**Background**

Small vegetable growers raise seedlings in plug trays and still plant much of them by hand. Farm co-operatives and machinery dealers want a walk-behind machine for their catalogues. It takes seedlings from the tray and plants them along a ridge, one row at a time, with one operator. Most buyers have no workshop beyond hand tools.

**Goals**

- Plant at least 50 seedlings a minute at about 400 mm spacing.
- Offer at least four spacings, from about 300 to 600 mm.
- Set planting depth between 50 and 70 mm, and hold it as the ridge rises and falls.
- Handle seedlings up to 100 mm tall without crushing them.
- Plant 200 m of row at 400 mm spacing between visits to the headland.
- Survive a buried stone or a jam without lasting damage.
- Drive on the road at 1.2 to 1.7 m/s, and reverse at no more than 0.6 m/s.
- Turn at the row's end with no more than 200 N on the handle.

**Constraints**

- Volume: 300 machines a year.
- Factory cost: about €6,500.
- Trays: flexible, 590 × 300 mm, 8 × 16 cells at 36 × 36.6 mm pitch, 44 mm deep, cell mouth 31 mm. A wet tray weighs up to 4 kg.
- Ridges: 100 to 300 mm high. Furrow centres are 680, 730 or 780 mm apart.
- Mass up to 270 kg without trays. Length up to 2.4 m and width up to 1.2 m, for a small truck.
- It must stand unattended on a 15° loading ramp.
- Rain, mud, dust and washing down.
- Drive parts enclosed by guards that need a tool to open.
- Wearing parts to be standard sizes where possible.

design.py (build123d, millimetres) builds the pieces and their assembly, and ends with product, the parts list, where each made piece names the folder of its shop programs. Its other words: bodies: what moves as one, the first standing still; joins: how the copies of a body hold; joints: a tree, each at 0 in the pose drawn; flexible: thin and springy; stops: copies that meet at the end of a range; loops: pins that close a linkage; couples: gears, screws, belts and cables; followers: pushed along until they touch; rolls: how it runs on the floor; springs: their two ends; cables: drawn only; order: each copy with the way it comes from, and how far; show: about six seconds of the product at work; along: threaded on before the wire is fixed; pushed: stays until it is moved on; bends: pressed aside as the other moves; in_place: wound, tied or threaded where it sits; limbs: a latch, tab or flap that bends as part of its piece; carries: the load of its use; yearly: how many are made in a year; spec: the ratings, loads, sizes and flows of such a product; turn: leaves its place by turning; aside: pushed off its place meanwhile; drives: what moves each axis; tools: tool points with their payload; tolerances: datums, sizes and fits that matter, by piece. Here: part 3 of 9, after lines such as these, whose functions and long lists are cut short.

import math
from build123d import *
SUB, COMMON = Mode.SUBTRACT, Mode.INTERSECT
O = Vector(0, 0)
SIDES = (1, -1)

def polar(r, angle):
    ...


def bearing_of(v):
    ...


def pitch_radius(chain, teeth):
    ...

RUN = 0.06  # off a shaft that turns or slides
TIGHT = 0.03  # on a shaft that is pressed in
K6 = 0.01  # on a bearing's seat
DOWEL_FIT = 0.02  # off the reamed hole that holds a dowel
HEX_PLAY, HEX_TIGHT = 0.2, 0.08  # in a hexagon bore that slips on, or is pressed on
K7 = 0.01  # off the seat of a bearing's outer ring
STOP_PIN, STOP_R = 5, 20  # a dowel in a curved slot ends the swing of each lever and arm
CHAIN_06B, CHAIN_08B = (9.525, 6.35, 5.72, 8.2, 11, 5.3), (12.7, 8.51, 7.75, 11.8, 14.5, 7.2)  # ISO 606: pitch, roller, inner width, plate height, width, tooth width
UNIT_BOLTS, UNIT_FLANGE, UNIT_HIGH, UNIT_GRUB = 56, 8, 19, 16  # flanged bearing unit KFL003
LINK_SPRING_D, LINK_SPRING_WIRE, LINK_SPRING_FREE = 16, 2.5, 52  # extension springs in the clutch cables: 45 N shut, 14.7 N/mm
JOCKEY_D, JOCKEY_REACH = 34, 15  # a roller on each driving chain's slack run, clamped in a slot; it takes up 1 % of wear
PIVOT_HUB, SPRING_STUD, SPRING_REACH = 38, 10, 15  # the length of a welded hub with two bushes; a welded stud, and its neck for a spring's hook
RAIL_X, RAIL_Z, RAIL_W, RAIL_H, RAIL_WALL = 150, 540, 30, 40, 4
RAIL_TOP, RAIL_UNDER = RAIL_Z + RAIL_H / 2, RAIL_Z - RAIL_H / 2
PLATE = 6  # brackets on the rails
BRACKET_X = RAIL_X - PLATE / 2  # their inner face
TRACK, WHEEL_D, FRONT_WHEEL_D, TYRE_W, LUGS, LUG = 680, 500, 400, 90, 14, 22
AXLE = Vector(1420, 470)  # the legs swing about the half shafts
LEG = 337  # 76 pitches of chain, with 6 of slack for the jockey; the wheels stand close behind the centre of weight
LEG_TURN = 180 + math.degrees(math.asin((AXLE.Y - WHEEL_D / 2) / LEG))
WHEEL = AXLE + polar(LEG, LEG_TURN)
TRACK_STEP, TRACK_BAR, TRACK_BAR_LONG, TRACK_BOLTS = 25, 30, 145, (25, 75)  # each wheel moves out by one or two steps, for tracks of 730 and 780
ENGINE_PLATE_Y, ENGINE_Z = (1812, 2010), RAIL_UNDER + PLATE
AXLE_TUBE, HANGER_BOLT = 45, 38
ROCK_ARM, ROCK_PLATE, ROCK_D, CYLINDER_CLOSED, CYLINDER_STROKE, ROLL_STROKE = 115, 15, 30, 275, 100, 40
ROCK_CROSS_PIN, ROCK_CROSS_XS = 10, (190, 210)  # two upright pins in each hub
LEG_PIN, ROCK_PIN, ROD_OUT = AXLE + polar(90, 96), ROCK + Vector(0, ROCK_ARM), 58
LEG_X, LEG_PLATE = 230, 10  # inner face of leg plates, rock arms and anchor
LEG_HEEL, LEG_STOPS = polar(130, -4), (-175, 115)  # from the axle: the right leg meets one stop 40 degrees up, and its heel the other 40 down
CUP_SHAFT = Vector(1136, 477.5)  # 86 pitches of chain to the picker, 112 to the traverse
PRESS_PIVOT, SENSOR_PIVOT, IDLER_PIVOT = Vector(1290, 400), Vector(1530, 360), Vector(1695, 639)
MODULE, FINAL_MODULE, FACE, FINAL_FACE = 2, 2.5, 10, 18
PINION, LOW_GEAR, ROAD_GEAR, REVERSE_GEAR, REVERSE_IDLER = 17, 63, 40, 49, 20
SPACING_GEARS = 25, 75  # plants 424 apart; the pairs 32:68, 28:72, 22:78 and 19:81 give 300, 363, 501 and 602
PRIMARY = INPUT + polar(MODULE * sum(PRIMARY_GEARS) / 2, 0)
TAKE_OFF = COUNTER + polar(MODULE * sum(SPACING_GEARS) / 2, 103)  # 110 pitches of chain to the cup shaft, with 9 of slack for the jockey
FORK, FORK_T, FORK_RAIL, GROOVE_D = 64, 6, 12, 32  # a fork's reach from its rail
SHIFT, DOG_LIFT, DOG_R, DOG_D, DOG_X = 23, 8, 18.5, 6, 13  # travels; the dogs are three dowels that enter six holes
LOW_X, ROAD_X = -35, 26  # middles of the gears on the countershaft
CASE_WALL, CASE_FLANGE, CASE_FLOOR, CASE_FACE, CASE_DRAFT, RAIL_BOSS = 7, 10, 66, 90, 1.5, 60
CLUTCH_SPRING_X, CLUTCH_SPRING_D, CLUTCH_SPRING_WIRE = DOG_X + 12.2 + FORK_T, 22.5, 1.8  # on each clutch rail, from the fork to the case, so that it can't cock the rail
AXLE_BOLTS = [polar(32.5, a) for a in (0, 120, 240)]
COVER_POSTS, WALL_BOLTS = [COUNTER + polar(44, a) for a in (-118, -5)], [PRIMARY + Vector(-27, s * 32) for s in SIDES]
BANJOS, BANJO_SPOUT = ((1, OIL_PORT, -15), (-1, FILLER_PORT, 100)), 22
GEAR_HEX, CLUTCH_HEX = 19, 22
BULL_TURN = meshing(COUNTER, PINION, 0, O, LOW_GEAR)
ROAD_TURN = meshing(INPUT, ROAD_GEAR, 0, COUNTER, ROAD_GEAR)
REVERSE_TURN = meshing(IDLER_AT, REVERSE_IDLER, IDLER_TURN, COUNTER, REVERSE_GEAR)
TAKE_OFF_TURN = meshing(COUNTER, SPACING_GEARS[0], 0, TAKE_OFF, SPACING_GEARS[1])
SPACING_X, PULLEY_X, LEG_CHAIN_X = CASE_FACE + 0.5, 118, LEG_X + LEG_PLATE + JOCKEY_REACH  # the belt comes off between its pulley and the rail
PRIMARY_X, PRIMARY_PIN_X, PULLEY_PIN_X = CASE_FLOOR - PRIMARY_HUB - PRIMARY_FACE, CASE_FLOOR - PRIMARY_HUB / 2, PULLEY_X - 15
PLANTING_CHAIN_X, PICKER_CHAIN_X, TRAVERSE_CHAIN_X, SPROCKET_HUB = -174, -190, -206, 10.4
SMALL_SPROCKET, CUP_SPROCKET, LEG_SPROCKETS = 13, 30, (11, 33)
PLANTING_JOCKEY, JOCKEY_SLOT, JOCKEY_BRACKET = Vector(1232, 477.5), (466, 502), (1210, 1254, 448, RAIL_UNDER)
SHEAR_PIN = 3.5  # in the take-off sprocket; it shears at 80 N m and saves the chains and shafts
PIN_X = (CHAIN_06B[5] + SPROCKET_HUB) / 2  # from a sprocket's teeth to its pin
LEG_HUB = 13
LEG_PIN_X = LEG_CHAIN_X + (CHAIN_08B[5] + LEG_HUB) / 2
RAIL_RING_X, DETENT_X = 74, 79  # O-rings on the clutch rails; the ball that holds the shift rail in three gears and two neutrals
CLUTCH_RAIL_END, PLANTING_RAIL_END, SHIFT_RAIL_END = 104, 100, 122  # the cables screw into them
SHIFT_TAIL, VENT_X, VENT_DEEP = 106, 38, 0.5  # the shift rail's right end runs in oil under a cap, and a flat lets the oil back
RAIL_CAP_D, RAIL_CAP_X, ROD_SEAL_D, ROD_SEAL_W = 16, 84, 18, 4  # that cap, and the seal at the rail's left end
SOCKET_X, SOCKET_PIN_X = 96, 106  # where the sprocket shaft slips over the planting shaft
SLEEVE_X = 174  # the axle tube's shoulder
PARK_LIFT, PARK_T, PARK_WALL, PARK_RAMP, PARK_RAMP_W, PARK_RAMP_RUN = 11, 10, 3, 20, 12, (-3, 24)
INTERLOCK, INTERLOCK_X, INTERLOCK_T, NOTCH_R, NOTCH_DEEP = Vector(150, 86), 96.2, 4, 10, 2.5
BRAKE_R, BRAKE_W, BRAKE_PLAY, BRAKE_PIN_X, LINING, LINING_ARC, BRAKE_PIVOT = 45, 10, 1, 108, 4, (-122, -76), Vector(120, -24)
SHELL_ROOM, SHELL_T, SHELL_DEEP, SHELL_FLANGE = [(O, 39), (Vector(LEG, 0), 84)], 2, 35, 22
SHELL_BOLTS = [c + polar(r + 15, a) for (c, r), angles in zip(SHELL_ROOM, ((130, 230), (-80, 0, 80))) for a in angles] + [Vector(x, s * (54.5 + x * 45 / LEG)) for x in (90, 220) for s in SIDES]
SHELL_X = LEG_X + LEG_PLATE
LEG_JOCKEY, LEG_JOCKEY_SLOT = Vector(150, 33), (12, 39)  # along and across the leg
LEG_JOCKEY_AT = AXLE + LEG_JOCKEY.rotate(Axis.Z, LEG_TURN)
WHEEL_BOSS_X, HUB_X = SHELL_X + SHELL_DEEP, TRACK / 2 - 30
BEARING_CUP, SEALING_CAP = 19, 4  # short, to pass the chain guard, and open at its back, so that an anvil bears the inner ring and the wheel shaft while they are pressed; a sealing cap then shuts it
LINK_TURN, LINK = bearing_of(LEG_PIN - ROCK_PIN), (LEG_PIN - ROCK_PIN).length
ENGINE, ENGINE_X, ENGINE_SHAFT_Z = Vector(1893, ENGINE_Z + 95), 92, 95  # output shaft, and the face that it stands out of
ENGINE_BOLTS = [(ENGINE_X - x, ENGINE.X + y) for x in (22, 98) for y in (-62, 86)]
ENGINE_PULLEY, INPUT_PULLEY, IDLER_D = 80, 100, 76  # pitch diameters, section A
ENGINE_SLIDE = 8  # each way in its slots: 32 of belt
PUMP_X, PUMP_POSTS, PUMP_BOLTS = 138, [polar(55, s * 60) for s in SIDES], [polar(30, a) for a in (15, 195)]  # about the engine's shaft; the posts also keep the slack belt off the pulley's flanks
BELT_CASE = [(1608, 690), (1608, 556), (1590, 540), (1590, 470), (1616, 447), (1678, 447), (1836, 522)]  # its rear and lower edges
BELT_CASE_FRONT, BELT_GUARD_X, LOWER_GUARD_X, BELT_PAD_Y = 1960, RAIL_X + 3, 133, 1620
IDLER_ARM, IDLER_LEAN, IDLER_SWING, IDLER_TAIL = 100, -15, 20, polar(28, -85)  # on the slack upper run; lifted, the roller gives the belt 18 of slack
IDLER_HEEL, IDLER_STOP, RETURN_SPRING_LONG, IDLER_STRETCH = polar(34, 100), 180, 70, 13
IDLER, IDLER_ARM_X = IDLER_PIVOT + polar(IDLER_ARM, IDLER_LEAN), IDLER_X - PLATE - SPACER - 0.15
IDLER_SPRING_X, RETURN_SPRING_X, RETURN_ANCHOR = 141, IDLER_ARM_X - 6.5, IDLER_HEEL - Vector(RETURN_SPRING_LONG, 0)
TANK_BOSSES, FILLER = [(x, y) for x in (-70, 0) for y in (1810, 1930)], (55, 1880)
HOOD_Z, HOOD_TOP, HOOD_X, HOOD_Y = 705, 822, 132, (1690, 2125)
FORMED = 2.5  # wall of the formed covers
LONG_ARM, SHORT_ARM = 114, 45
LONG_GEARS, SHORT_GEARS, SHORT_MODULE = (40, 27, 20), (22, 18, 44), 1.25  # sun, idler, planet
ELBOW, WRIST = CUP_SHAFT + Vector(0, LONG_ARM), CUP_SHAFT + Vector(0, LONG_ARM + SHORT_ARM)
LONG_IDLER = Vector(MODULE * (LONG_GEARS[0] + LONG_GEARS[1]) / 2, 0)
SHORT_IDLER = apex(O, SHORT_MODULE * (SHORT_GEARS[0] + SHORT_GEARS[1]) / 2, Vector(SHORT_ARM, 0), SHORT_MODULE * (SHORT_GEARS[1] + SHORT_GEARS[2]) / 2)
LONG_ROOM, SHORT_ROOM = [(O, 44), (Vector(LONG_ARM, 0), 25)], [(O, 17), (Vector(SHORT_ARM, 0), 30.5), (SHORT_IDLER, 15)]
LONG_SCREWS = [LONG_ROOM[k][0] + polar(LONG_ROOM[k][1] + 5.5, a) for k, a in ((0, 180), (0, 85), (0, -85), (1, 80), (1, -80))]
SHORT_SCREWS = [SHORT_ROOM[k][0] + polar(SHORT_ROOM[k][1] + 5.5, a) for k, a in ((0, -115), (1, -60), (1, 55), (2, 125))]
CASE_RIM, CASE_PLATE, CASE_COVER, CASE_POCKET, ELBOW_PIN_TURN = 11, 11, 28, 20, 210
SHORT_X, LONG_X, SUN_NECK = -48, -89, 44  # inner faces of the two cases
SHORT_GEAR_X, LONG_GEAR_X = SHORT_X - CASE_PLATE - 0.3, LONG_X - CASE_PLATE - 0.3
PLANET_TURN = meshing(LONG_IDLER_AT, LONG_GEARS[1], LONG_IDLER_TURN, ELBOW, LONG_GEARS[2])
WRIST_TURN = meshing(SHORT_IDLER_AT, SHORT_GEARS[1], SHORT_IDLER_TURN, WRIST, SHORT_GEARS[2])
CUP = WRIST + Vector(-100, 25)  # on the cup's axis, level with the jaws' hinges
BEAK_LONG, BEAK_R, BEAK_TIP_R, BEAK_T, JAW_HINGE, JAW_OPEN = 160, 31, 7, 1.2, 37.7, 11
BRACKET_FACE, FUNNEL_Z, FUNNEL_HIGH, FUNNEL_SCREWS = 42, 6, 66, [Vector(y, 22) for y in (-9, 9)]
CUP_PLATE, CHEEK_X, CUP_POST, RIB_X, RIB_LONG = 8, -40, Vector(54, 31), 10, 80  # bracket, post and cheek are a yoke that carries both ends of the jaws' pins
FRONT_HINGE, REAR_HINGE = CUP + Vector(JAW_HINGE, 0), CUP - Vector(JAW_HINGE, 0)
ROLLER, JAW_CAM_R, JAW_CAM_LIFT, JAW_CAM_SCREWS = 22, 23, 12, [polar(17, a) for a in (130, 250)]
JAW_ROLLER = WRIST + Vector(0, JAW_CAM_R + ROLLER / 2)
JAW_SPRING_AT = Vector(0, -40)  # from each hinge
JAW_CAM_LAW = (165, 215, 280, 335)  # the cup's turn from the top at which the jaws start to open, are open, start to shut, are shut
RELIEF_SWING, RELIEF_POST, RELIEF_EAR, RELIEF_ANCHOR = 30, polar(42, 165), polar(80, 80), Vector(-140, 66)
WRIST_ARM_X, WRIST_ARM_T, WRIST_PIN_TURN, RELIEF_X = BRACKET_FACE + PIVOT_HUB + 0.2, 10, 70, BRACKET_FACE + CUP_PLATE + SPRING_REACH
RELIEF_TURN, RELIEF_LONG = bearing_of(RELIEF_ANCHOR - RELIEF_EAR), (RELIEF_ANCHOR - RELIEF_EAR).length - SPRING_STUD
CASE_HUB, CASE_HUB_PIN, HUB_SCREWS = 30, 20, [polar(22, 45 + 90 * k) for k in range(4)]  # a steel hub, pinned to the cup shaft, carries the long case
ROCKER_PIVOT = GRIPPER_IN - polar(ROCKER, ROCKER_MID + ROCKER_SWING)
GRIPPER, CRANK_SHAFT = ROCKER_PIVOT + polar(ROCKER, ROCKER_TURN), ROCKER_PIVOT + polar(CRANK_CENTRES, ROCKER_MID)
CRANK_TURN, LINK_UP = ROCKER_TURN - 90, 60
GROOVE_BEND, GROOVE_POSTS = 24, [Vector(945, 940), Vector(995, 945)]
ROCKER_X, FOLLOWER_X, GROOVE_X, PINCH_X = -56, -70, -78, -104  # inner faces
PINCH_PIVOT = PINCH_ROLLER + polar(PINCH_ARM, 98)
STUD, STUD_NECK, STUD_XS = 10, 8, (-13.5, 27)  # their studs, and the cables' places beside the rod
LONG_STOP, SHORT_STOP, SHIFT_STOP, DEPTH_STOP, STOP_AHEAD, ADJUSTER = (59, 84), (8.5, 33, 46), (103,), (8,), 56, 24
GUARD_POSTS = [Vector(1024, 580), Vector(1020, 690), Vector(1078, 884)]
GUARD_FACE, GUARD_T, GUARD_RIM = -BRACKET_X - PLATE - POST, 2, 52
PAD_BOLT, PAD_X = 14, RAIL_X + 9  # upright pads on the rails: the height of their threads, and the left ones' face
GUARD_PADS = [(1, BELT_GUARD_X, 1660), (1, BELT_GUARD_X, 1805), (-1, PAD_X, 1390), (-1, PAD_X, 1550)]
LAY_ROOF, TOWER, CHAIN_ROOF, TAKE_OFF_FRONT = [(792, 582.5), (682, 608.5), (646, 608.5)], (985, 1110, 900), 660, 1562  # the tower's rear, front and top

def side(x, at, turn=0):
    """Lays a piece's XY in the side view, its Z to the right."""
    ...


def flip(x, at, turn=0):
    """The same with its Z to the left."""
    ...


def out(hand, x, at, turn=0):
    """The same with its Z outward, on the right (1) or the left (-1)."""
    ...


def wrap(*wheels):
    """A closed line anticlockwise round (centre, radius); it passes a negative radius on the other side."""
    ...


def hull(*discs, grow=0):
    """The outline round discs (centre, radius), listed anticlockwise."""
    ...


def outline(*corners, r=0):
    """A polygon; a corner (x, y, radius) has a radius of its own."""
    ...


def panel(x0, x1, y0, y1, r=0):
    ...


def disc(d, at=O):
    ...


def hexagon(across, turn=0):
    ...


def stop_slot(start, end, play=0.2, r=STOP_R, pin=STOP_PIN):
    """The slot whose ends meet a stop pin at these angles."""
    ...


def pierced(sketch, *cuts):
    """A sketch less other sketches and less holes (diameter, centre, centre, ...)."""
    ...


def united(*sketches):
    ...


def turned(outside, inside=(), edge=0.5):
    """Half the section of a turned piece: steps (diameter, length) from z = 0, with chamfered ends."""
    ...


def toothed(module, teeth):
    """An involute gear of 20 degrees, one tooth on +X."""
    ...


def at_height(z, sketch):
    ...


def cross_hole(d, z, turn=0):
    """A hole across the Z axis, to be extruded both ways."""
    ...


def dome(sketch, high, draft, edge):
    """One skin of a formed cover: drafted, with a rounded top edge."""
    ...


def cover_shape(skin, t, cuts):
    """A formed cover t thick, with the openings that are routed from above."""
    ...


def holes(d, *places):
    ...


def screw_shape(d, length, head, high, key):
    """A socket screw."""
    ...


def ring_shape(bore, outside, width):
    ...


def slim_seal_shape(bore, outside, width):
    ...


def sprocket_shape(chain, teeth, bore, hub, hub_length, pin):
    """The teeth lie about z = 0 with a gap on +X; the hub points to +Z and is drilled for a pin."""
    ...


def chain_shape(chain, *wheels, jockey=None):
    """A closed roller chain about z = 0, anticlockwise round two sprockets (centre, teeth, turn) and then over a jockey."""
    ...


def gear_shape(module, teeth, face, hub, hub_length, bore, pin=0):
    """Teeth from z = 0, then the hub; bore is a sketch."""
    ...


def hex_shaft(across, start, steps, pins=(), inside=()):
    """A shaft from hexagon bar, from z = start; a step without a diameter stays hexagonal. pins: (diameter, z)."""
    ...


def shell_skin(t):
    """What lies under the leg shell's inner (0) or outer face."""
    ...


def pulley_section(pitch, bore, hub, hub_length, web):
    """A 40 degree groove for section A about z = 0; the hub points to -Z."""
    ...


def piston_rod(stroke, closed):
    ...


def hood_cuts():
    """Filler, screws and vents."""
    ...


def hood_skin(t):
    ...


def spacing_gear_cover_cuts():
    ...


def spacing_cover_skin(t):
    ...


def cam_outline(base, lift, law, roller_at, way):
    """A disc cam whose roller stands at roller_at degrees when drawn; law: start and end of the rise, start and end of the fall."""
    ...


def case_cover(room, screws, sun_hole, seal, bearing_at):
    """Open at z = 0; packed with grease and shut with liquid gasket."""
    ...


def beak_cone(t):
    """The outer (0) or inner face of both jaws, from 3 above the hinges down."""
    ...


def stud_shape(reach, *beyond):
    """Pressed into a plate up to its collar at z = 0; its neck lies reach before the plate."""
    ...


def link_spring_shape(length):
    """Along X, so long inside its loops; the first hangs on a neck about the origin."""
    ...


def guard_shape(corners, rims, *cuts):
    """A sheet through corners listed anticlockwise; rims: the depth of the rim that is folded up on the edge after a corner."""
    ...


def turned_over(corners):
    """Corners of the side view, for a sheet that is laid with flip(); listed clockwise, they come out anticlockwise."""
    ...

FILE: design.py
def make_input_shaft():
    return hex_shaft(GEAR_HEX, -CASE_FLOOR - 13, [(17 + K6, 13), (None, CASE_FLOOR + PRIMARY_X), (17 + K6, CASE_FLOOR + 13 - PRIMARY_X)], [(5, PRIMARY_PIN_X)])


def make_sliding_gear():
    with BuildPart() as gear:
        revolve(turned([(28, 38 + FACE), (GROOVE_D, FORK_T + 0.4), (46, 5.6)]), Axis.Z)
        extrude(toothed(MODULE, PINION), FACE)
        extrude(at_height(38, toothed(MODULE, ROAD_GEAR)), FACE)
        extrude(hexagon(GEAR_HEX + HEX_PLAY), 60, mode=SUB)
    return gear.part


def make_countershaft():
    return hex_shaft(GEAR_HEX, -BRAKE_PIN_X - 7, [(17 + K6, BRAKE_PIN_X + 10.1 - CASE_FLOOR), (None, 2 * CASE_FLOOR - 6.2), (17 + K6, SPACING_X + 19.1 - CASE_FLOOR)], [(4, SPACING_X + 12), (5, -BRAKE_PIN_X)])


def make_reverse_gear():
    return gear_shape(MODULE, REVERSE_GEAR, FACE, 32, SHIFT - FACE, hexagon(GEAR_HEX + HEX_PLAY, -REVERSE_TURN))


def make_low_gear():
    return gear_shape(MODULE, LOW_GEAR, FACE, 32, -LOW_X - FACE / 2 - FINAL_FACE / 2 - 1, hexagon(GEAR_HEX + HEX_PLAY))


def make_final_pinion():
    return gear_shape(FINAL_MODULE, PINION, FINAL_FACE + 2, 32, ROAD_X - FACE / 2 - FINAL_FACE / 2 - 1, hexagon(GEAR_HEX + HEX_PLAY))


def make_road_gear():
    return gear_shape(MODULE, ROAD_GEAR, FACE, 32, CASE_FLOOR - 3.2 - ROAD_X - FACE / 2, hexagon(GEAR_HEX + HEX_PLAY, -ROAD_TURN))


def make_gear_collar():
    with BuildPart() as collar:
        revolve(turned([(30, 2), (23.5, 1)], [(17.1, 3)], 0.2), Axis.Z)
    return collar.part


def make_reverse_idler():
    return gear_shape(MODULE, REVERSE_IDLER, FACE, 22, 3, disc(14))


def make_idler_pin():
    with BuildPart() as pin:
        revolve(turned([(18, 3), (12 - RUN, FACE + 4), (12 + TIGHT, CASE_FACE + LOW_X - SHIFT - FACE / 2 - 3.65), (11.5, 1.1), (12 - RUN, 2)]), Axis.Z)
    return pin.part


def make_final_gear():
    with BuildPart() as gear:
        extrude(toothed(FINAL_MODULE, LOW_GEAR), FINAL_FACE / 2, both=True)
        extrude(disc(52), DOG_X - 0.3, both=True)
        Hole(7.5)
        with PolarLocations(DOG_R, 6):
            Hole(DOG_D / 2 + 0.25)
        with PolarLocations(50, 6, 30):
            Hole(12)  # lightening holes
    return gear.part


def make_half_shaft():
    return hex_shaft(CLUTCH_HEX, 0.5, [(15 - RUN, DOG_X - 0.7), (None, CASE_FLOOR + 0.2 - DOG_X), (20 + K6, LEG_PIN_X + 7 - CASE_FLOOR)], [(6, LEG_PIN_X)])


def make_dog_sleeve():
    with BuildPart() as sleeve:
        revolve(turned([(48, 12), (GROOVE_D, FORK_T + 0.4), (40, 5.6)]), Axis.Z)
        extrude(hexagon(CLUTCH_HEX + HEX_PLAY, 0), 24, mode=SUB)
        extrude([disc(DOG_D - DOWEL_FIT, polar(DOG_R, a)).face() for a in (0, 120, 240)], 10, mode=SUB)
    return sleeve.part


def make_clutch_spring():
    return ring_shape(CLUTCH_SPRING_D - 2 * CLUTCH_SPRING_WIRE, CLUTCH_SPRING_D, RAIL_BOSS - CLUTCH_SPRING_X)


def make_fork():
    gap = GROOVE_D / 2 + 0.4
    with BuildPart() as fork:
        extrude(pierced(outline((-13, -13, 11), (FORK - 20, -24, 10), (FORK + 6, -24), (FORK + 6, 24), (FORK - 20, 24, 10), (-13, 13, 11), r=2), hull((Vector(FORK, 0), gap), (Vector(2 * FORK, 0), gap)), (FORK_RAIL, O)), FORK_T)
    return fork.part


def clutch_rail_shape(lift, end, thread):
    """The fork is bolted to its collar, which meets the case when the dogs are out; the cable screws into its end."""
    start = DOG_X + 12.2
    with BuildPart() as rail:
        revolve(turned([(FORK_RAIL - RUN, FORK_T - 0.5), (18, RAIL_BOSS - lift - start - FORK_T), (FORK_RAIL - RUN, RAIL_RING_X - 1 - RAIL_BOSS + lift), (9.5, 2), (FORK_RAIL - RUN, CASE_FACE - RAIL_RING_X - 1), (11.5, 1.1), (FORK_RAIL - RUN, end - CASE_FACE - 1.1)])
                .moved(Pos(0, 0, start + 0.5)), Axis.Z)
        extrude(at_height(start + 0.5, disc(8)), 21, mode=SUB)
        extrude(at_height(end, disc(thread)), -thread - 6, mode=SUB)
    return rail.part


def make_clutch_rail():
    return clutch_rail_shape(DOG_LIFT, CLUTCH_RAIL_END, 5)


def make_planting_rail():
    return clutch_rail_shape(PARK_LIFT, PLANTING_RAIL_END, 8)


def make_shift_rail():
    """The collar's left end and a circlip stop it in reverse and road gear."""
    seat, stop = LOW_X + 38 + FACE / 2 + 0.2, RAIL_BOSS - SHIFT
    with BuildPart() as rail:
        revolve(turned([(FORK_RAIL - RUN, SHIFT_RAIL_END - stop), (22, stop + seat), (FORK_RAIL + TIGHT, FORK_T), (11.5, 1.1), (FORK_RAIL - RUN, stop - 2.2 - seat - FORK_T), (11.5, 1.1), (FORK_RAIL - RUN, SHIFT_TAIL - stop)]).moved(Pos(0, 0, -SHIFT_RAIL_END)), Axis.Z)
        for k in range(-2, 3):
            extrude(at_height(k * SHIFT / 2 + DETENT_X, pierced(disc(14), (10.4, O))), 1.6, both=True, mode=SUB)  # detent grooves
        extrude(at_height(VENT_X, panel(-FORK_RAIL, FORK_RAIL, -FORK_RAIL, VENT_DEEP - FORK_RAIL / 2)), SHIFT_TAIL, mode=SUB)
        extrude(Plane.YZ * disc(2 * NOTCH_R, Vector(NOTCH_DEEP - FORK_RAIL / 2 - NOTCH_R, -INTERLOCK_X)), FORK_RAIL, both=True, mode=SUB)  # notch for the interlock
        extrude(at_height(-SHIFT_RAIL_END, disc(5)), 11, mode=SUB)
    return rail.part


def make_clutch_shaft():
    """Carries the dog holes of the planting clutch."""
    with BuildPart() as shaft:
        revolve(turned([(48, 10), (23.5, CASE_FLOOR + DOG_X - 10.3), (17 + K6, SPACING_X + 16 - CASE_FLOOR)], [(17 - K6, 15)]).moved(Pos(0, 0, 0.3 - DOG_X)), Axis.Z)
        extrude([at_height(-DOG_X, disc(DOG_D + 0.5, polar(DOG_R, 60 * k))).face() for k in range(6)], 11, mode=SUB)
        extrude(cross_hole(4, SPACING_X + 12), 10, both=True, mode=SUB)
    return shaft.part


def make_planting_shaft():
    return hex_shaft(CLUTCH_HEX, 0.5, [(15 - RUN, DOG_X - 0.7), (None, CASE_FLOOR + 0.2 - DOG_X), (20 + K6, SOCKET_X + 19.5 - CASE_FLOOR)], [(5, SOCKET_PIN_X)])


def make_small_spacing_gear():
    return gear_shape(MODULE, SPACING_GEARS[0], 8, 28, 8, disc(17.02), 4)


def make_large_spacing_gear():
    return gear_shape(MODULE, SPACING_GEARS[1], 8, 28, 8, disc(17.02), 4)


def make_axle_tube():
    end = LEG_X + LEG_PLATE + 7
    with BuildPart() as tube:
        revolve(turned([(34.95, 2.5), (AXLE_TUBE, SLEEVE_X - CASE_FACE), (40 - RUN, end - 4.6 - SLEEVE_X), (37.5, 1.85), (40 - RUN, 2.75)], [(25, end - CASE_FACE - 13.5), (32 - K7, 16)]).moved(Pos(0, 0, CASE_FACE - 2.5)), Axis.Z)
    return tube.part


def make_axle_flange():
    with BuildPart() as flange:
        extrude(pierced(disc(84), (AXLE_TUBE + 0.2, O), (8.5, *AXLE_BOLTS)), PLATE)
    return flange.part


def make_hanger_flange():
    ears = Vector(HANGER_BOLT, 0), Vector(-HANGER_BOLT, 0)
    with BuildPart() as flange:
        extrude(pierced(hull((ears[0], 14), (O, 34), (ears[1], 14), (O, 34)), (AXLE_TUBE + 0.2, O), (11, *ears)), PLATE)
    return flange.part


def make_pump():
    ears = PUMP_BOLTS
    with BuildPart() as pump:
        extrude(pierced(hull((ears[0], 8), (O, 25), (ears[1], 8), (O, 25)), (6.6, *ears)), 8)
        extrude(panel(-21, 21, -30, 25, 12), 42)
        extrude(disc(30.1), 26, mode=SUB)
    return pump.part


def make_pump_coupling():
    with BuildPart() as coupling:
        revolve(turned([(30, 24)], [(20.1, 10.3)]).moved(Pos(0, 0, 1.9)), Axis.Z)
        extrude(panel(0, 12.8, -3.02, 3.02), 13, mode=SUB)  # keyway
    return coupling.part


def make_pump_plate():
    """It also closes the belt guard's slot for the pump."""
    with BuildPart() as plate:
        extrude(pierced(panel(-66, 50, -59, 59, 10), (32, O), (8.5, *PUMP_POSTS), (6, *PUMP_BOLTS)), PLATE)
    return plate.part


def make_pump_post():
    return ring_shape(10, 16, PUMP_X - PLATE - ENGINE_X - GUARD_T)


def make_rail_ring():
    with BuildPart() as ring:
        Torus(5.5, 0.75)
    return ring.part


def make_rod_seal():
    return slim_seal_shape(FORK_RAIL - RUN, ROD_SEAL_D, ROD_SEAL_W)


def make_rail_cap():
    room = SHIFT_TAIL + SHIFT + 1 - RAIL_CAP_X
    with BuildPart() as cap:
        revolve(turned([(RAIL_CAP_D + TIGHT, room + 2)], [(13, room)], 0.3), Axis.Z)
    return cap.part


def plunger_shape(d, length):
    """The ball is drawn pressed in"""
    with BuildPart() as plunger:
        revolve(turned([(d, length)], edge=0.8), Axis.Z)
        extrude(at_height(length - 1.5, panel(-d, d, -0.6, 0.6)), 2, mode=SUB)
    return plunger.part


def make_ball_plunger():
    return plunger_shape(8, 16)


def make_banjo():
    with BuildPart() as banjo:
        revolve(turned([(10, 12), (17, 14)]).moved(Pos(0, 0, -12)), Axis.Z)
        extrude(at_height(14, hexagon(14)), 5)
        extrude(cross_hole(8, 7), BANJO_SPOUT)
        extrude(cross_hole(5.5, 7), BANJO_SPOUT, mode=SUB)
        extrude(at_height(-12, disc(6)), 23, mode=SUB)
    return banjo.part


def make_suction_strainer():
    with BuildPart() as strainer:
        add(make_banjo())
        revolve(turned([(8, 45)]).moved(Pos(0, 0, -56)), Axis.Z)  # the gauze is drawn smooth
        extrude(disc(6), -54, mode=SUB)
    return strainer.part


def make_breather():
    with BuildPart() as breather:
        revolve(turned([(10, 12), (16, 3), (13, 7), (17, 5)], [(3, 20)]).moved(Pos(0, 0, -12)), Axis.Z)
        extrude(at_height(3, hexagon(14)), 3)
        extrude(cross_hole(2, 7.5, -90), 8, mode=SUB)
    return breather.part


def cable_end_shape(d, thread, across):
    with BuildPart() as end:
        revolve(turned([(d, thread + 2), (5, 8)]).moved(Pos(0, 0, -thread)), Axis.Z)
        extrude(hexagon(across), 4)
        extrude(at_height(1, disc(2.2)), 10, mode=SUB)
    return end.part


def make_cable_end():
    return cable_end_shape(5, 7, 8)


def make_long_cable_end():
    return cable_end_shape(8, 16, 13)


def make_oil_plug():
    return screw_shape(10, 12, 16, 4, 5)


def make_leg_plate():
    pin, slot = (LEG_PIN - AXLE).rotate(Axis.Z, -LEG_TURN), hull(*[(Vector(LEG_JOCKEY.X, y), 4.25) for y in LEG_JOCKEY_SLOT])
    with BuildPart() as plate:
        extrude(pierced(united(hull(*SHELL_ROOM, grow=SHELL_FLANGE + 2), hull((O, 50), (pin, 26)), hull((O, 40), (LEG_HEEL.rotate(Axis.Z, -LEG_TURN), 14))), (52.2, O), (52.2, (LEG, 0)), (30.2, pin), (6, *SHELL_BOLTS), slot), LEG_PLATE)
    return plate.part


def make_leg_sleeve():
    length = SHELL_X - SLEEVE_X - 2.1
    with BuildPart() as sleeve:
        revolve(turned([(58, length - LEG_PLATE), (52, LEG_PLATE)], [(44, length)]), Axis.Z)
    return sleeve.part


def make_bearing_cup():
    with BuildPart() as cup:
        revolve(turned([(52, LEG_PLATE), (60, BEARING_CUP - LEG_PLATE)], [(47 - K7, 14), (36, BEARING_CUP - 14 - SEALING_CAP), (30, SEALING_CAP)]), Axis.Z)  # seats of a bearing 6204 and a sealing cap 30 x 4
    return cup.part


def make_leg_shell():
    with BuildPart() as shell:
        add(shell_skin(SHELL_T))
        add(shell_skin(0), mode=SUB)
        extrude(pierced(hull(*SHELL_ROOM, grow=SHELL_FLANGE + 2), (6.6, *SHELL_BOLTS), (60.2, (LEG, 0))), SHELL_DEEP, mode=COMMON)
    return shell.part


def make_wheel_boss():
    with BuildPart() as boss:
        revolve(turned([(60, SHELL_T), (68, 25)], [(52 - K7, 15), (43, 4), (40, 8)]).moved(Pos(0, 0, -SHELL_T)), Axis.Z)
    return boss.part


def make_wheel_shaft():
    """The holes for the wheel's pin set the track to 680, 730 or 780."""
    start = SHELL_X - 14
    with BuildPart() as shaft:
        revolve(turned([(20 + K6, 14), (28, LEG_CHAIN_X - CHAIN_08B[5] / 2 - SHELL_X), (25 + K6, HUB_X + 60 + 2 * TRACK_STEP - LEG_CHAIN_X + CHAIN_08B[5] / 2)]).moved(Pos(0, 0, start)), Axis.Z)
        for z in (LEG_PIN_X, *[HUB_X + 12 + k * TRACK_STEP for k in range(3)]):
            extrude(cross_hole(8, z), 20, both=True, mode=SUB)
    return shaft.part


def make_leg_drive_sprocket():
    return sprocket_shape(CHAIN_08B, LEG_SPROCKETS[0], 20, 31, LEG_HUB, 6)


def make_wheel_sprocket():
    return sprocket_shape(CHAIN_08B, LEG_SPROCKETS[1], 25, 42, LEG_HUB, 8)


def make_leg_chain():
    return chain_shape(CHAIN_08B, (AXLE, LEG_SPROCKETS[0], BULL_TURN), (WHEEL, LEG_SPROCKETS[1], 0), jockey=LEG_JOCKEY_AT)


def make_jockey_stud():
    length = JOCKEY_REACH + 11
    with BuildPart() as stud:
        revolve(turned([(24, JOCKEY_REACH - 7.7), (15 - RUN, 15.4), (14.3, 1.1), (15 - RUN, 2.2)], [(8, length)]), Axis.Z)
    return stud.part

def make_jockey_roller():
    """Its rib runs on the chain's rollers, between the plates."""
    with BuildPart() as roller:
        revolve(turned([(24, 5), (JOCKEY_D, 5), (24, 5)], [(17 - TIGHT, 15)]).moved(Pos(0, 0, -7.5)), Axis.Z)
    return roller.part


def make_jockey_bracket():
    with BuildPart() as bracket:
        extrude(pierced(panel(*JOCKEY_BRACKET, 1), hull(*[(Vector(PLANTING_JOCKEY.X, z), 4.25) for z in JOCKEY_SLOT])), PLATE)
    return bracket.part


def make_slot_cover():
    """Under the jockey's bolt; it keeps soil out of the leg."""
    with BuildPart() as cover:
        extrude(pierced(panel(-11, 11, -35, 35, 8), (8.5, O)), SHELL_T)
    return cover.part


def jockeys():
    """The foot of each jockey's stud: right leg, left leg, planting chain."""
    return [out(s, SHELL_X, LEG_JOCKEY_AT, LEG_TURN) for s in SIDES] + [flip(PLANTING_CHAIN_X + JOCKEY_REACH, PLANTING_JOCKEY)]


def make_drive_tyre():
    r, w = WHEEL_D / 2 - LUG, TYRE_W / 2
    with BuildPart() as tyre:
        for s in SIDES:
            with BuildSketch(*[Plane(polar(r - 24, 360 * (k + (s > 0) / 2) / LUGS), x_dir=(0, 0, 1), z_dir=polar(1, 360 * (k + (s > 0) / 2) / LUGS)) for k in range(LUGS)]):
                add(outline((-4 * s, -25), (w * s, 12), (w * s, 28), (-4 * s, -9)))
            extrude(amount=LUG + 24)
        revolve(Plane.XZ * outline((160, -w), (r + LUG, -w), (r + LUG, w), (160, w), r=14), Axis.Z, mode=COMMON)
        revolve(Plane.XZ * outline((160, -30), (190, 1 - w, 30), (r, 6 - w, 26), (r, w - 6, 26), (190, w - 1, 30), (160, 30)), Axis.Z)
    return tyre.part


def make_drive_rim():
    hub = HUB_X - TRACK / 2
    with BuildPart() as rim:
        revolve(Plane.XZ * outline((12.55, hub), (20, hub), (20, 14), (55, 14), (90, 0), (150, 0), (156, -34), (160, -34), (160, 34), (156, 34), (150, 4), (91, 4), (56, 18), (20, 18), (20, 30), (12.55, 30)), Axis.Z)
        extrude(cross_hole(8, hub + 12), 21, both=True, mode=SUB)
    return rim.part


def make_rock_shaft():
    with BuildPart() as shaft:
        revolve(turned([(ROCK_D, 2 * SHELL_X)], edge=1).moved(Pos(0, 0, -SHELL_X)), Axis.Z)
        for x in [s * x for s in SIDES for x in ROCK_CROSS_XS]:
            extrude(cross_hole(ROCK_CROSS_PIN, x, 90), ROCK_D, both=True, mode=SUB)
    return shaft.part


def make_rock_arm_hub():
    start = RAIL_X + 17.3
    with BuildPart() as hub:
        revolve(turned([(50, SHELL_X - ROCK_PLATE - start), (42, ROCK_PLATE)], [(ROCK_D + 0.1, SHELL_X - start)]).moved(Pos(0, 0, start)), Axis.Z)
        for x in ROCK_CROSS_XS:
            extrude(cross_hole(ROCK_CROSS_PIN, x, 90), ROCK_D, both=True, mode=SUB)
    return hub.part


def make_rock_arm():
    with BuildPart() as arm:
        extrude(pierced(hull((O, 36), (Vector(ROCK_ARM, 0), 25)), (42.2, O), (30.2, (ROCK_ARM, 0))), ROCK_PLATE)
    return arm.part


def make_lift_link():
    with BuildPart() as link:
        extrude(pierced(united(disc(46), disc(46, Vector(LINK, 0)), panel(0, LINK, -13, 13)), (20, O, (LINK, 0))), 20)
    return link.part


def make_cylinder_barrel():
    """Along X from the rear pin, which lies along Z."""
    with BuildPart() as barrel:
        extrude(Plane.YZ.offset(24) * disc(50), 215)
        extrude(pierced(united(disc(40), panel(0, 25, -16, 16)), (20.2, O)), 12.5, both=True)
        extrude([(Plane.XZ * disc(21, Vector(x, 0))).face() for x in (46, 174)], -35)  # ports G 1/4
        extrude(Plane.YZ.offset(42) * disc(40), 132, mode=SUB)
        extrude(Plane.YZ.offset(42) * disc(25.1), 200, mode=SUB)
    return barrel.part


def make_cylinder_rod():
    return piston_rod(CYLINDER_STROKE, CYLINDER_CLOSED)


def make_roll_piston_rod():
    return piston_rod(2 * ROLL_STROKE, LINK - ROLL_STROKE)


def make_valve():
    with BuildPart() as valve:
        extrude(panel(-22, 22, -45, 45, 4), 50)
        extrude([disc(6.6, Vector(0, y)).face() for y in (-34, 34)], 50, mode=SUB)
        extrude([at_height(12, disc(16, Vector(0, y))).face() for y in (-34, 34)], 50, mode=SUB)
        extrude([(Plane.XZ.offset(45) * disc(10, Vector(x, 34))).face() for x in (-14, 14)], 16)  # spool ends
    return valve.part


def make_valve_pad():
    with BuildPart() as pad:
        extrude(pierced(panel(-12, 12, -48, 48, 3), (6, (0, 34), (0, -34))), LEG_PLATE)
    return pad.part


def make_engine():
    """The shaft lies along X through the origin; the cylinder leans forward."""
    lean = Plane((-62, 0, 0), x_dir=(1, 0, 0), z_dir=(0, math.cos(math.radians(22)), math.sin(math.radians(22))))
    with BuildPart() as engine:
        extrude(Plane.YZ.offset(-112) * outline((-46, -82), (68, -82), (68, 66), (-64, 66), (-64, -40), r=14), 100)  # crankcase
        extrude(Plane.YZ.offset(-12) * disc(128), 12)  # reduction case
        extrude(at_height(-ENGINE_SHAFT_Z, pierced(panel(-110, -9, -75, 99, 8), (8, *[(x - ENGINE_X, y - ENGINE.X) for x, y in ENGINE_BOLTS]))), 14)  # feet
        extrude(lean * disc(72), 130)
        extrude([(lean.offset(76 + 8 * k) * panel(-46, 46, -44, 44, 10)).face() for k in range(7)], 2.5)  # fins
        extrude(lean.offset(130) * panel(-42, 42, -36, 36, 10), 44)  # head
        extrude(at_height(80, panel(-70, 0, 96, 186, 16)), 62)  # silencer in its heat shield
        extrude(at_height(80, pierced(disc(16, Vector(-10, 160)), (13, (-10, 160)))), -45)  # tail pipe, which ends under the hood's edge
        extrude([at_height(60, disc(18, Vector(x, y))).face() for x in (-30, -95) for y in (-40, 40)], 44)  # tank posts
        extrude(Plane.YZ.offset(-30) * disc(20.1), 30, mode=SUB)
        extrude([(Plane.YZ * disc(8, p)).face() for p in PUMP_POSTS], -18, mode=SUB)
    return engine.part


def make_engine_cowl():
    with BuildPart() as cowl:
        extrude(Plane.YZ.offset(-172) * hull((O, 80), (polar(100, 22), 52)), 60)
        extrude(Plane.YZ.offset(-205) * disc(130), 33)  # recoil starter
        extrude([(Plane.YZ.offset(-205) * hull((polar(30, 30 * k), 3), (polar(55, 30 * k), 4))).face() for k in range(12)], 5, mode=SUB)
        extrude(Plane.YZ.offset(-198) * panel(-70, -30, 46, 62, 6), 16)  # pull handle
        extrude(at_height(80, panel(-196, -112, 96, 182, 16)), 66)  # air cleaner
    return cowl.part


def make_fuel_tank():
    bosses, top = [Vector(x - ENGINE_X, y - ENGINE.X) for x, y in TANK_BOSSES], HOOD_TOP - FORMED - ENGINE.Y
    with BuildPart() as tank:
        add(dome(panel(-195, -5, -110, 70, 26), top - 112, 0, 14).moved(Pos(0, 0, 104)))
        extrude([at_height(top - 16, disc(16, p)).face() for p in bosses], 16)
        extrude([at_height(top - 14, disc(6, p)).face() for p in bosses], 14, mode=SUB)
        add(dome(disc(52, Vector(FILLER[0] - ENGINE_X, FILLER[1] - ENGINE.X)), 48, 0, 8).moved(Pos(0, 0, top - 12)))  # filler cap
    return tank.part


def make_engine_shaft():
    with BuildPart() as shaft:
        revolve(turned([(20, 87.8)]).moved(Pos(0, 0, -29.8)), Axis.Z)
        extrude(at_height(4.4, panel(6.5, 11, -3, 3)), 50.2, mode=SUB)  # closed keyway DIN 6885, 6 wide
    return shaft.part


def make_engine_key():
    with BuildPart() as key:
        extrude(panel(6.5, 12.5, -3, 3), 50)
    return key.part


def make_engine_pulley():
    with BuildPart() as pulley:
        revolve(pulley_section(ENGINE_PULLEY, 20, 40, 23, 8), Axis.Z)
        extrude(panel(0, 12.8, -3.02, 3.02), 30, both=True, mode=SUB)
        extrude(cross_hole(8, -16, 90), 21, mode=SUB)
    return pulley.part


def make_input_pulley():
    with BuildPart() as pulley:
        revolve(pulley_section(INPUT_PULLEY, 17, 30, 22, 3), Axis.Z)
        extrude(cross_hole(5, PULLEY_PIN_X - PULLEY_X), 16, both=True, mode=SUB)
    return pulley.part


def make_v_belt():
    path = wrap((ENGINE, ENGINE_PULLEY / 2), (IDLER, -IDLER_D / 2 - 3.3), (AXLE + PRIMARY, INPUT_PULLEY / 2))
    start = path @ 0
    with BuildPart() as belt:
        sweep(Plane(start, x_dir=(path % 0).rotate(Axis.Z, -90), z_dir=path % 0) * outline((3.3, -6.5), (3.3, 6.5), (-4.7, 3.6), (-4.7, -3.6)), path)
    return belt.part


def make_idler_arm():
    """The clutch cable pulls its tail through a spring and presses the roller into the belt; a lighter spring on its heel lifts it."""
    tail, tip = IDLER_TAIL, IDLER - IDLER_PIVOT
    hub = hull((O, 14), (IDLER_HEEL, 7), (polar(STOP_R, IDLER_STOP - 25), 11), (polar(STOP_R, IDLER_STOP + 14), 10), (tail, 11))
    with BuildPart() as arm:
        extrude(pierced(united(hull((tip, 10), (O, 14)), hub), (8, O), (6, tip), (STUD, tail), (5, IDLER_HEEL), stop_slot(IDLER_STOP - IDLER_SWING - 1, IDLER_STOP + 6)), PLATE)
    return arm.part


def make_idler_stud():
    return stud_shape(IDLER_SPRING_X - IDLER_ARM_X - PLATE)


def make_idler_spring():
    return link_spring_shape(LINK_SPRING_FREE + IDLER_STRETCH)


def make_planting_spring():
    """Stores the lever's travel until the park pin finds its slot."""
    return link_spring_shape(LINK_SPRING_FREE)


def make_return_spring():
    return ring_shape(6.6, 9, RETURN_SPRING_LONG - 5)


def make_idler_roller():
    with BuildPart() as roller:
        revolve(turned([(IDLER_D, 17), (22, IDLER_ARM_X - PULLEY_X - 8.1)], [(15, IDLER_ARM_X - PULLEY_X - 1.1), (8, 10)]), Axis.Z)
    return roller.part


def make_hood():
    return cover_shape(hood_skin, FORMED, hood_cuts())


def make_belt_guard():
    """Roof and outer wall of the belt's case; it drops over the pump onto two pads."""
    (rear, top), low, deep = BELT_CASE[0], RAIL_TOP + 2, BELT_GUARD_X + GUARD_T - ENGINE_X - 1
    corners = [(rear, low), (rear, RAIL_TOP + SHORT_STOP[-1] + 10, 0), (rear, top), (BELT_CASE_FRONT, top), (BELT_CASE_FRONT, low)]
    pump = panel(ENGINE.X - 22 - ENGINE_SLIDE, ENGINE.X + 22 + ENGINE_SLIDE, -ENGINE.Y - 27, -RAIL_UNDER, 12)
    with BuildPart() as guard:
        add(guard_shape(turned_over(corners), dict.fromkeys((1, 2, 3), deep), pump, (6.6, *[(y, -RAIL_TOP - PAD_BOLT) for hand, _, y in GUARD_PADS if hand > 0])))
        extrude(Plane.YZ.offset(rear - 2 * GUARD_T - 1) * panel(1.5 - top, -low, 24, deep), GUARD_T)  # its back goes on down beside the clutch cable
    return guard.part


def make_rear_belt_wall():
    """On the gearbox: inner wall, back and floor of the belt's case. Its rims also keep the slack belt in the groove."""
    top, (toe, low), front = BELT_CASE[0][1], BELT_CASE[-1], ENGINE.X - 75
    corners = BELT_CASE + [(toe, low + 23), (front, low + 38), (front, top)]
    return guard_shape(corners, dict.fromkeys(range(1, len(BELT_CASE) - 1), 39.5), (24, AXLE + PRIMARY), (6.6, *[AXLE + p for p in WALL_BOLTS]))


def make_front_belt_wall():
    """About the engine's shaft, under the pump's posts; it slides with the engine and overlaps the rear wall."""
    low, top = ENGINE_Z + 2 - ENGINE.Y, BELT_CASE[0][1] - ENGINE.Y
    return guard_shape([(-85, low), (50, low), (50, top), (-85, top)], {1: 39}, (26, O), (8.5, *PUMP_POSTS))


def make_guard_pad():
    with BuildPart() as pad:
        extrude(pierced(panel(-12, 12, -PAD_BOLT, PAD_BOLT, 1), (6, O)), PLATE)
    return pad.part


def make_lower_belt_guard():
    """The outer wall under the rail; its foot is screwed to a pad."""
    foot, top = RAIL_UNDER - LEG_PLATE - 2 * GUARD_T - 1, RAIL_UNDER
    corners = [(BELT_PAD_Y - 48, foot), (BELT_PAD_Y - 48, BELT_CASE[3][1]), *[(y, z - 6) for y, z in BELT_CASE[4:]], (BELT_CASE[-1][0], top), (BELT_PAD_Y + 50, top), (BELT_PAD_Y + 50, foot)]
    with BuildPart() as guard:
        add(guard_shape(corners, {len(corners) - 1: 36}))
        extrude([(Plane.XZ.offset(-foot) * disc(6.6, Vector(BELT_PAD_Y + y, BELT_GUARD_X - LOWER_GUARD_X))).face() for y in (-34, 34)], -LEG_PLATE, mode=SUB)
    return guard.part


def make_spacing_gear_cover():
    return cover_shape(spacing_cover_skin, 2, spacing_gear_cover_cuts())


def make_short_case_plate():
    wrist = Vector(SHORT_ARM, 0)
    with BuildPart() as plate:
        extrude(pierced(hull(*SHORT_ROOM, grow=CASE_RIM), hexagon(17 - HEX_TIGHT), (21, wrist), (8 - TIGHT, SHORT_IDLER), (4, *SHORT_SCREWS, *[wrist + p for p in JAW_CAM_SCREWS])), CASE_PLATE)
        extrude(at_height(CASE_PLATE - 5, disc(24 - K7, wrist)), 5, mode=SUB)
        extrude(disc(26, wrist), 4, mode=SUB)  # seat of the wrist's seal
        extrude(cross_hole(5, CASE_PLATE / 2, ELBOW_PIN_TURN).moved(Pos(polar(-16, ELBOW_PIN_TURN))), 55, mode=SUB)
    return plate.part


def make_short_case_cover():
    return case_cover(SHORT_ROOM, SHORT_SCREWS, 25, 32, Vector(SHORT_ARM, 0))


def make_long_case_plate():
    with BuildPart() as plate:
        extrude(pierced(hull(*LONG_ROOM, grow=CASE_RIM), hexagon(GEAR_HEX - HEX_TIGHT), (24, (LONG_ARM, 0)), (12 - TIGHT, LONG_IDLER), (4, *LONG_SCREWS), (6, *HUB_SCREWS)), CASE_PLATE)
    return plate.part


def make_long_case_cover():
    return case_cover(LONG_ROOM, LONG_SCREWS, SUN_NECK + 1, 54, Vector(LONG_ARM, 0))


def make_cup_shaft():
    pins = [(6, -LONG_X - CASE_HUB_PIN)] + [(5, -x - PIN_X) for x in (PLANTING_CHAIN_X, PICKER_CHAIN_X, TRAVERSE_CHAIN_X)]
    return hex_shaft(GEAR_HEX, -LONG_X - CASE_HUB, [(None, CASE_HUB + CASE_PLATE + 0.3), (17 + K6, 109)], pins)


def make_case_hub():
    with BuildPart() as hub:
        revolve(turned([(55, PLATE), (32, CASE_HUB - PLATE)]), Axis.Z)
        extrude(united(hexagon(GEAR_HEX - TIGHT), *holes(6.6, *HUB_SCREWS)), CASE_HUB, mode=SUB)
        extrude(cross_hole(6, CASE_HUB_PIN), 17, both=True, mode=SUB)
    return hub.part


def make_long_sun():
    """Stands still; the cup shaft runs in it."""
    with BuildPart() as sun:
        extrude(toothed(MODULE, LONG_GEARS[0]), FACE)
        extrude(disc(SUN_NECK), 60)
        extrude(disc(29), 60, mode=SUB)
        extrude([at_height(z, disc(35 - K7)).face() for z in (0, 50)], 10, mode=SUB)  # seats of two bearings 6003
    return sun.part


def make_long_idler():
    return gear_shape(MODULE, LONG_GEARS[1], FACE, 22, 9.4, disc(14))


def make_long_planet():
    return gear_shape(MODULE, LONG_GEARS[2], FACE, 24, 9.4, disc(15.02), 4)


def make_elbow_shaft():
    with BuildPart() as shaft:
        add(hex_shaft(17, -SHORT_X, [(None, CASE_PLATE), (15 - RUN, 60.9), (15 + K6, 5)]))
        extrude(cross_hole(4, FACE + 4.7 - LONG_GEAR_X, 90 - PLANET_TURN), 10, both=True, mode=SUB)
        extrude(cross_hole(5, CASE_PLATE / 2 - SHORT_X, ELBOW_PIN_TURN), 10, both=True, mode=SUB)
    return shaft.part


def make_short_sun():
    """Pressed 0.07 tight into the long case; the elbow shaft runs in it."""
    return gear_shape(SHORT_MODULE, SHORT_GEARS[0], FACE, 24.07, SHORT_GEAR_X - LONG_X + CASE_PLATE - FACE, disc(17))


def make_short_idler():
    return gear_shape(SHORT_MODULE, SHORT_GEARS[1], FACE, 17, 9.4, disc(10))


def make_short_planet():
    return gear_shape(SHORT_MODULE, SHORT_GEARS[2], FACE, 24, 9.4, disc(15.02), 4)


def make_wrist_shaft():
    end = WRIST_ARM_X + WRIST_ARM_T + 3
    with BuildPart() as shaft:
        revolve(turned([(15 - RUN / 2, end - BRACKET_FACE + 0.1), (18, BRACKET_FACE - SHORT_X + CASE_PLATE - 5.1), (15 + K6, CASE_POCKET + 10)]).moved(Pos(0, 0, -end)), Axis.Z)
        extrude(cross_hole(4, FACE + 4.7 - SHORT_GEAR_X), 10, both=True, mode=SUB)
        extrude(cross_hole(5, -WRIST_ARM_X - WRIST_ARM_T / 2, WRIST_TURN - WRIST_PIN_TURN), 10, both=True, mode=SUB)
    return shaft.part


def make_wrist_arm():
    """Pinned to the wrist's shaft; it holds the relief spring, and the relief post lies in its slot."""
    r, rest = RELIEF_POST.length, bearing_of(RELIEF_POST)
    head = hull((O, 14), (polar(r, rest - RELIEF_SWING), 14), (RELIEF_POST, 14))
    with BuildPart() as arm:
        extrude(pierced(united(head, hull((O, 12), (RELIEF_ANCHOR, 8))), (15, O), (8.2, RELIEF_ANCHOR), stop_slot(rest - RELIEF_SWING, rest, 0.2, r, 12)), WRIST_ARM_T)
        extrude(cross_hole(5, WRIST_ARM_T / 2, WRIST_PIN_TURN), 20, both=True, mode=SUB)
    return arm.part


def make_relief_post():
    with BuildPart() as post:
        extrude(disc(12), WRIST_ARM_X + WRIST_ARM_T - BRACKET_FACE)
    return post.part


def make_pivot_hub():
    with BuildPart() as hub:
        revolve(turned([(24, PIVOT_HUB)], [(17 - TIGHT, PIVOT_HUB)], 0.2), Axis.Z)
    return hub.part


def make_spring_stud():
    """Welded into a plate whose face is z = 0."""
    with BuildPart() as stud:
        revolve(turned([(8, 5), (SPRING_STUD, SPRING_REACH - 2.5), (7, 5), (SPRING_STUD, 3)]).moved(Pos(0, 0, -5)), Axis.Z)
    return stud.part


def make_relief_spring():
    return ring_shape(20, 28, RELIEF_LONG)


def hooked(x, stud, turn, along=0):
    """A place on a spring that hangs on a stud; Z runs along the spring."""
    return side(x, stud + polar(SPRING_STUD / 2 + along, turn), turn) * Rot(0, 90, 0)


def make_cup_bracket():
    wrist = WRIST - CUP
    shape = united(hull((Vector(-JAW_HINGE, 0), 11), (wrist, 19), (CUP_POST, 13), (FUNNEL_SCREWS[0], 8)), hull((wrist, 17), (wrist + RELIEF_EAR, 9)))
    with BuildPart() as bracket:
        extrude(pierced(shape, (24.2, wrist), (12.2, CUP_POST, wrist + RELIEF_POST), (8.2, wrist + RELIEF_EAR), (8, (JAW_HINGE, 0), (-JAW_HINGE, 0)), (4.5, *FUNNEL_SCREWS)), CUP_PLATE)
    return bracket.part


def make_cup_post():
    """Plug-welded into bracket and cheek."""
    with BuildPart() as post:
        revolve(turned([(12, PLATE - 2), (18, BRACKET_FACE - CHEEK_X), (12, CUP_PLATE - 2)]).moved(Pos(0, 0, CHEEK_X - PLATE + 2)), Axis.Z)
    return post.part


def make_cup_cheek():
    with BuildPart() as cheek:
        extrude(pierced(hull((Vector(-JAW_HINGE, 0), 9), (Vector(JAW_HINGE, 0), 9), (CUP_POST, 11)), (12.2, CUP_POST), (6, (JAW_HINGE, 0), (-JAW_HINGE, 0))), PLATE)
    return cheek.part


def make_jaw_pin():
    with BuildPart() as pin:
        revolve(turned([(6, PLATE), (7.96, 90), (13, 5)]), Axis.Z)
        extrude(at_height(PLATE + 92, hexagon(4)), 4, mode=SUB)
    return pin.part


def make_beak_half():
    with BuildPart() as beak:
        add(beak_cone(0))
        add(beak_cone(BEAK_T), mode=SUB)
        split(bisect_by=Plane.XZ.offset(-0.3), keep=Keep.BOTTOM)
    return beak.part


def make_jaw_tube():
    return ring_shape(8.1, 14, BRACKET_FACE - CHEEK_X - 0.4)


def make_jaw_rib():
    """Two of these lead the digging moment from each jaw's back into its tube."""
    cone = lambda z: BEAK_R - (BEAK_R - BEAK_TIP_R) * (3 - z) / (BEAK_LONG + 3)
    top, foot = [Vector(math.sqrt(cone(z) ** 2 - (RIB_X - 1.5) ** 2) + 0.1, z) for z in (-5, -RIB_LONG)]
    with BuildPart() as rib:
        extrude(pierced(outline(top, foot, foot + Vector(4, 0), (JAW_HINGE + 10, -10, 6), (JAW_HINGE + 10, -2), (JAW_HINGE, -2), (JAW_HINGE, top.Y), r=0.5), (14, (JAW_HINGE, 0))), 1.5, both=True)
    return rib.part


def make_front_jaw_lever():
    """Carries the cam roller, and a pin that works the rear jaw."""
    roller, link = JAW_ROLLER - FRONT_HINGE, Vector(-JAW_HINGE, 0)
    with BuildPart() as lever:
        extrude(pierced(united(hull((O, 12), (roller, 8)), hull((O, 12), (link, 6)), hull((O, 12), (JAW_SPRING_AT, 6))), (14.2, O), (6, roller), (5 - DOWEL_FIT, link, JAW_SPRING_AT)), 4)
    return lever.part


def make_rear_jaw_lever():
    """The spring holds its finger up against the front jaw's pin."""
    link = Vector(JAW_HINGE, 0)
    with BuildPart() as lever:
        extrude(pierced(united(hull((O, 12), (link + Vector(3, -5), 5)), hull((O, 12), (JAW_SPRING_AT, 6))), (14.2, O), panel(link.X - 9, link.X + 15, -2.5, 15, 3), (5, JAW_SPRING_AT)), 3)
    return lever.part


def make_jaw_spring():
    return ring_shape(7, 9, 2 * JAW_HINGE - 5)


def make_jaw_cam():
    with BuildPart() as cam:
        extrude(pierced(cam_outline(JAW_CAM_R, JAW_CAM_LIFT, JAW_CAM_LAW, 0, 1), (22, O), (4.5, *JAW_CAM_SCREWS)), PLATE)
    return cam.part


def make_funnel():
    with BuildPart() as funnel:
        revolve(Plane.XZ * outline((0, 0), (28, 0), (33, 26), (50, FUNNEL_HIGH), (0, FUNNEL_HIGH)), Axis.Z)
        extrude(Plane.YZ.offset(20) * panel(-15, 15, 10, 22, 3), BRACKET_FACE - 20)  # lug
        revolve(Plane.XZ * outline((0, 0), (26, 0), (31, 26.5), (47.8, FUNNEL_HIGH), (0, FUNNEL_HIGH)), Axis.Z, mode=SUB)
        extrude([(Plane.YZ.offset(BRACKET_FACE) * disc(3.3, p - Vector(0, FUNNEL_Z))).face() for p in FUNNEL_SCREWS], -9, mode=SUB)
    return funnel.part


def make_funnel_screw():
    return screw_shape(4, 16, 7.5, 2.8, 2.5)


def make_cup_sprocket():
    return sprocket_shape(CHAIN_06B, CUP_SPROCKET, 17, 30, SPROCKET_HUB, 5)


def make_take_off_sprocket():
    return sprocket_shape(CHAIN_06B, CUP_SPROCKET, 17, 30, SPROCKET_HUB, SHEAR_PIN)


def make_chain_ring():
    """Squeezed between the two runs of a chain; its teeth are left off"""
    ends, r = (Vector(-38, 0), Vector(38, 0)), pitch_radius(CHAIN_06B, SMALL_SPROCKET) - CHAIN_06B[1] / 2 + 0.5
    with BuildPart() as ring:
        extrude(pierced(hull(*[(p, r) for p in ends]), hull(*[(p, r - 1.6) for p in ends])), 2.6, both=True)
    return ring.part


def make_small_sprocket():
    return sprocket_shape(CHAIN_06B, SMALL_SPROCKET, 17, 28, SPROCKET_HUB, 5)


def make_planting_chain():
    return chain_shape(CHAIN_06B, (AXLE + TAKE_OFF, CUP_SPROCKET, TAKE_OFF_TURN), (CUP_SHAFT, CUP_SPROCKET, 90), jockey=PLANTING_JOCKEY)


def make_picker_chain():
    return chain_shape(CHAIN_06B, (CRANK_SHAFT, SMALL_SPROCKET, CRANK_TURN), (CUP_SHAFT, SMALL_SPROCKET, 90))


def make_picker_plate():
    bolts = [CRANK_SHAFT + polar(s * UNIT_BOLTS / 2, 90) for s in SIDES]
    with BuildPart() as plate:
        extrude(pierced(outline((TOWER[0] - 4, RAIL_TOP, 1), (1135, RAIL_TOP, 1), (1118, 700, 100), (TOWER[1] + 4, 920), (1015, 962), (925, 962), (925, 900), (TOWER[0] - 4, 790, 100), r=20), (24, CRANK_SHAFT), (6.6, *bolts), (16.2, ROCKER_PIVOT),
                        (8.5, *GROOVE_POSTS, *GUARD_POSTS, PINCH_PIVOT)), PLATE)
    return plate.part


def make_rocker_pin():
    with BuildPart() as pin:
        revolve(turned([(16, PLATE), (22, BRACKET_X + ROCKER_X - 36.2), (12 - RUN, 36.4), (11.5, 1.1), (12 - RUN, 1.7)]), Axis.Z)
    return pin.part
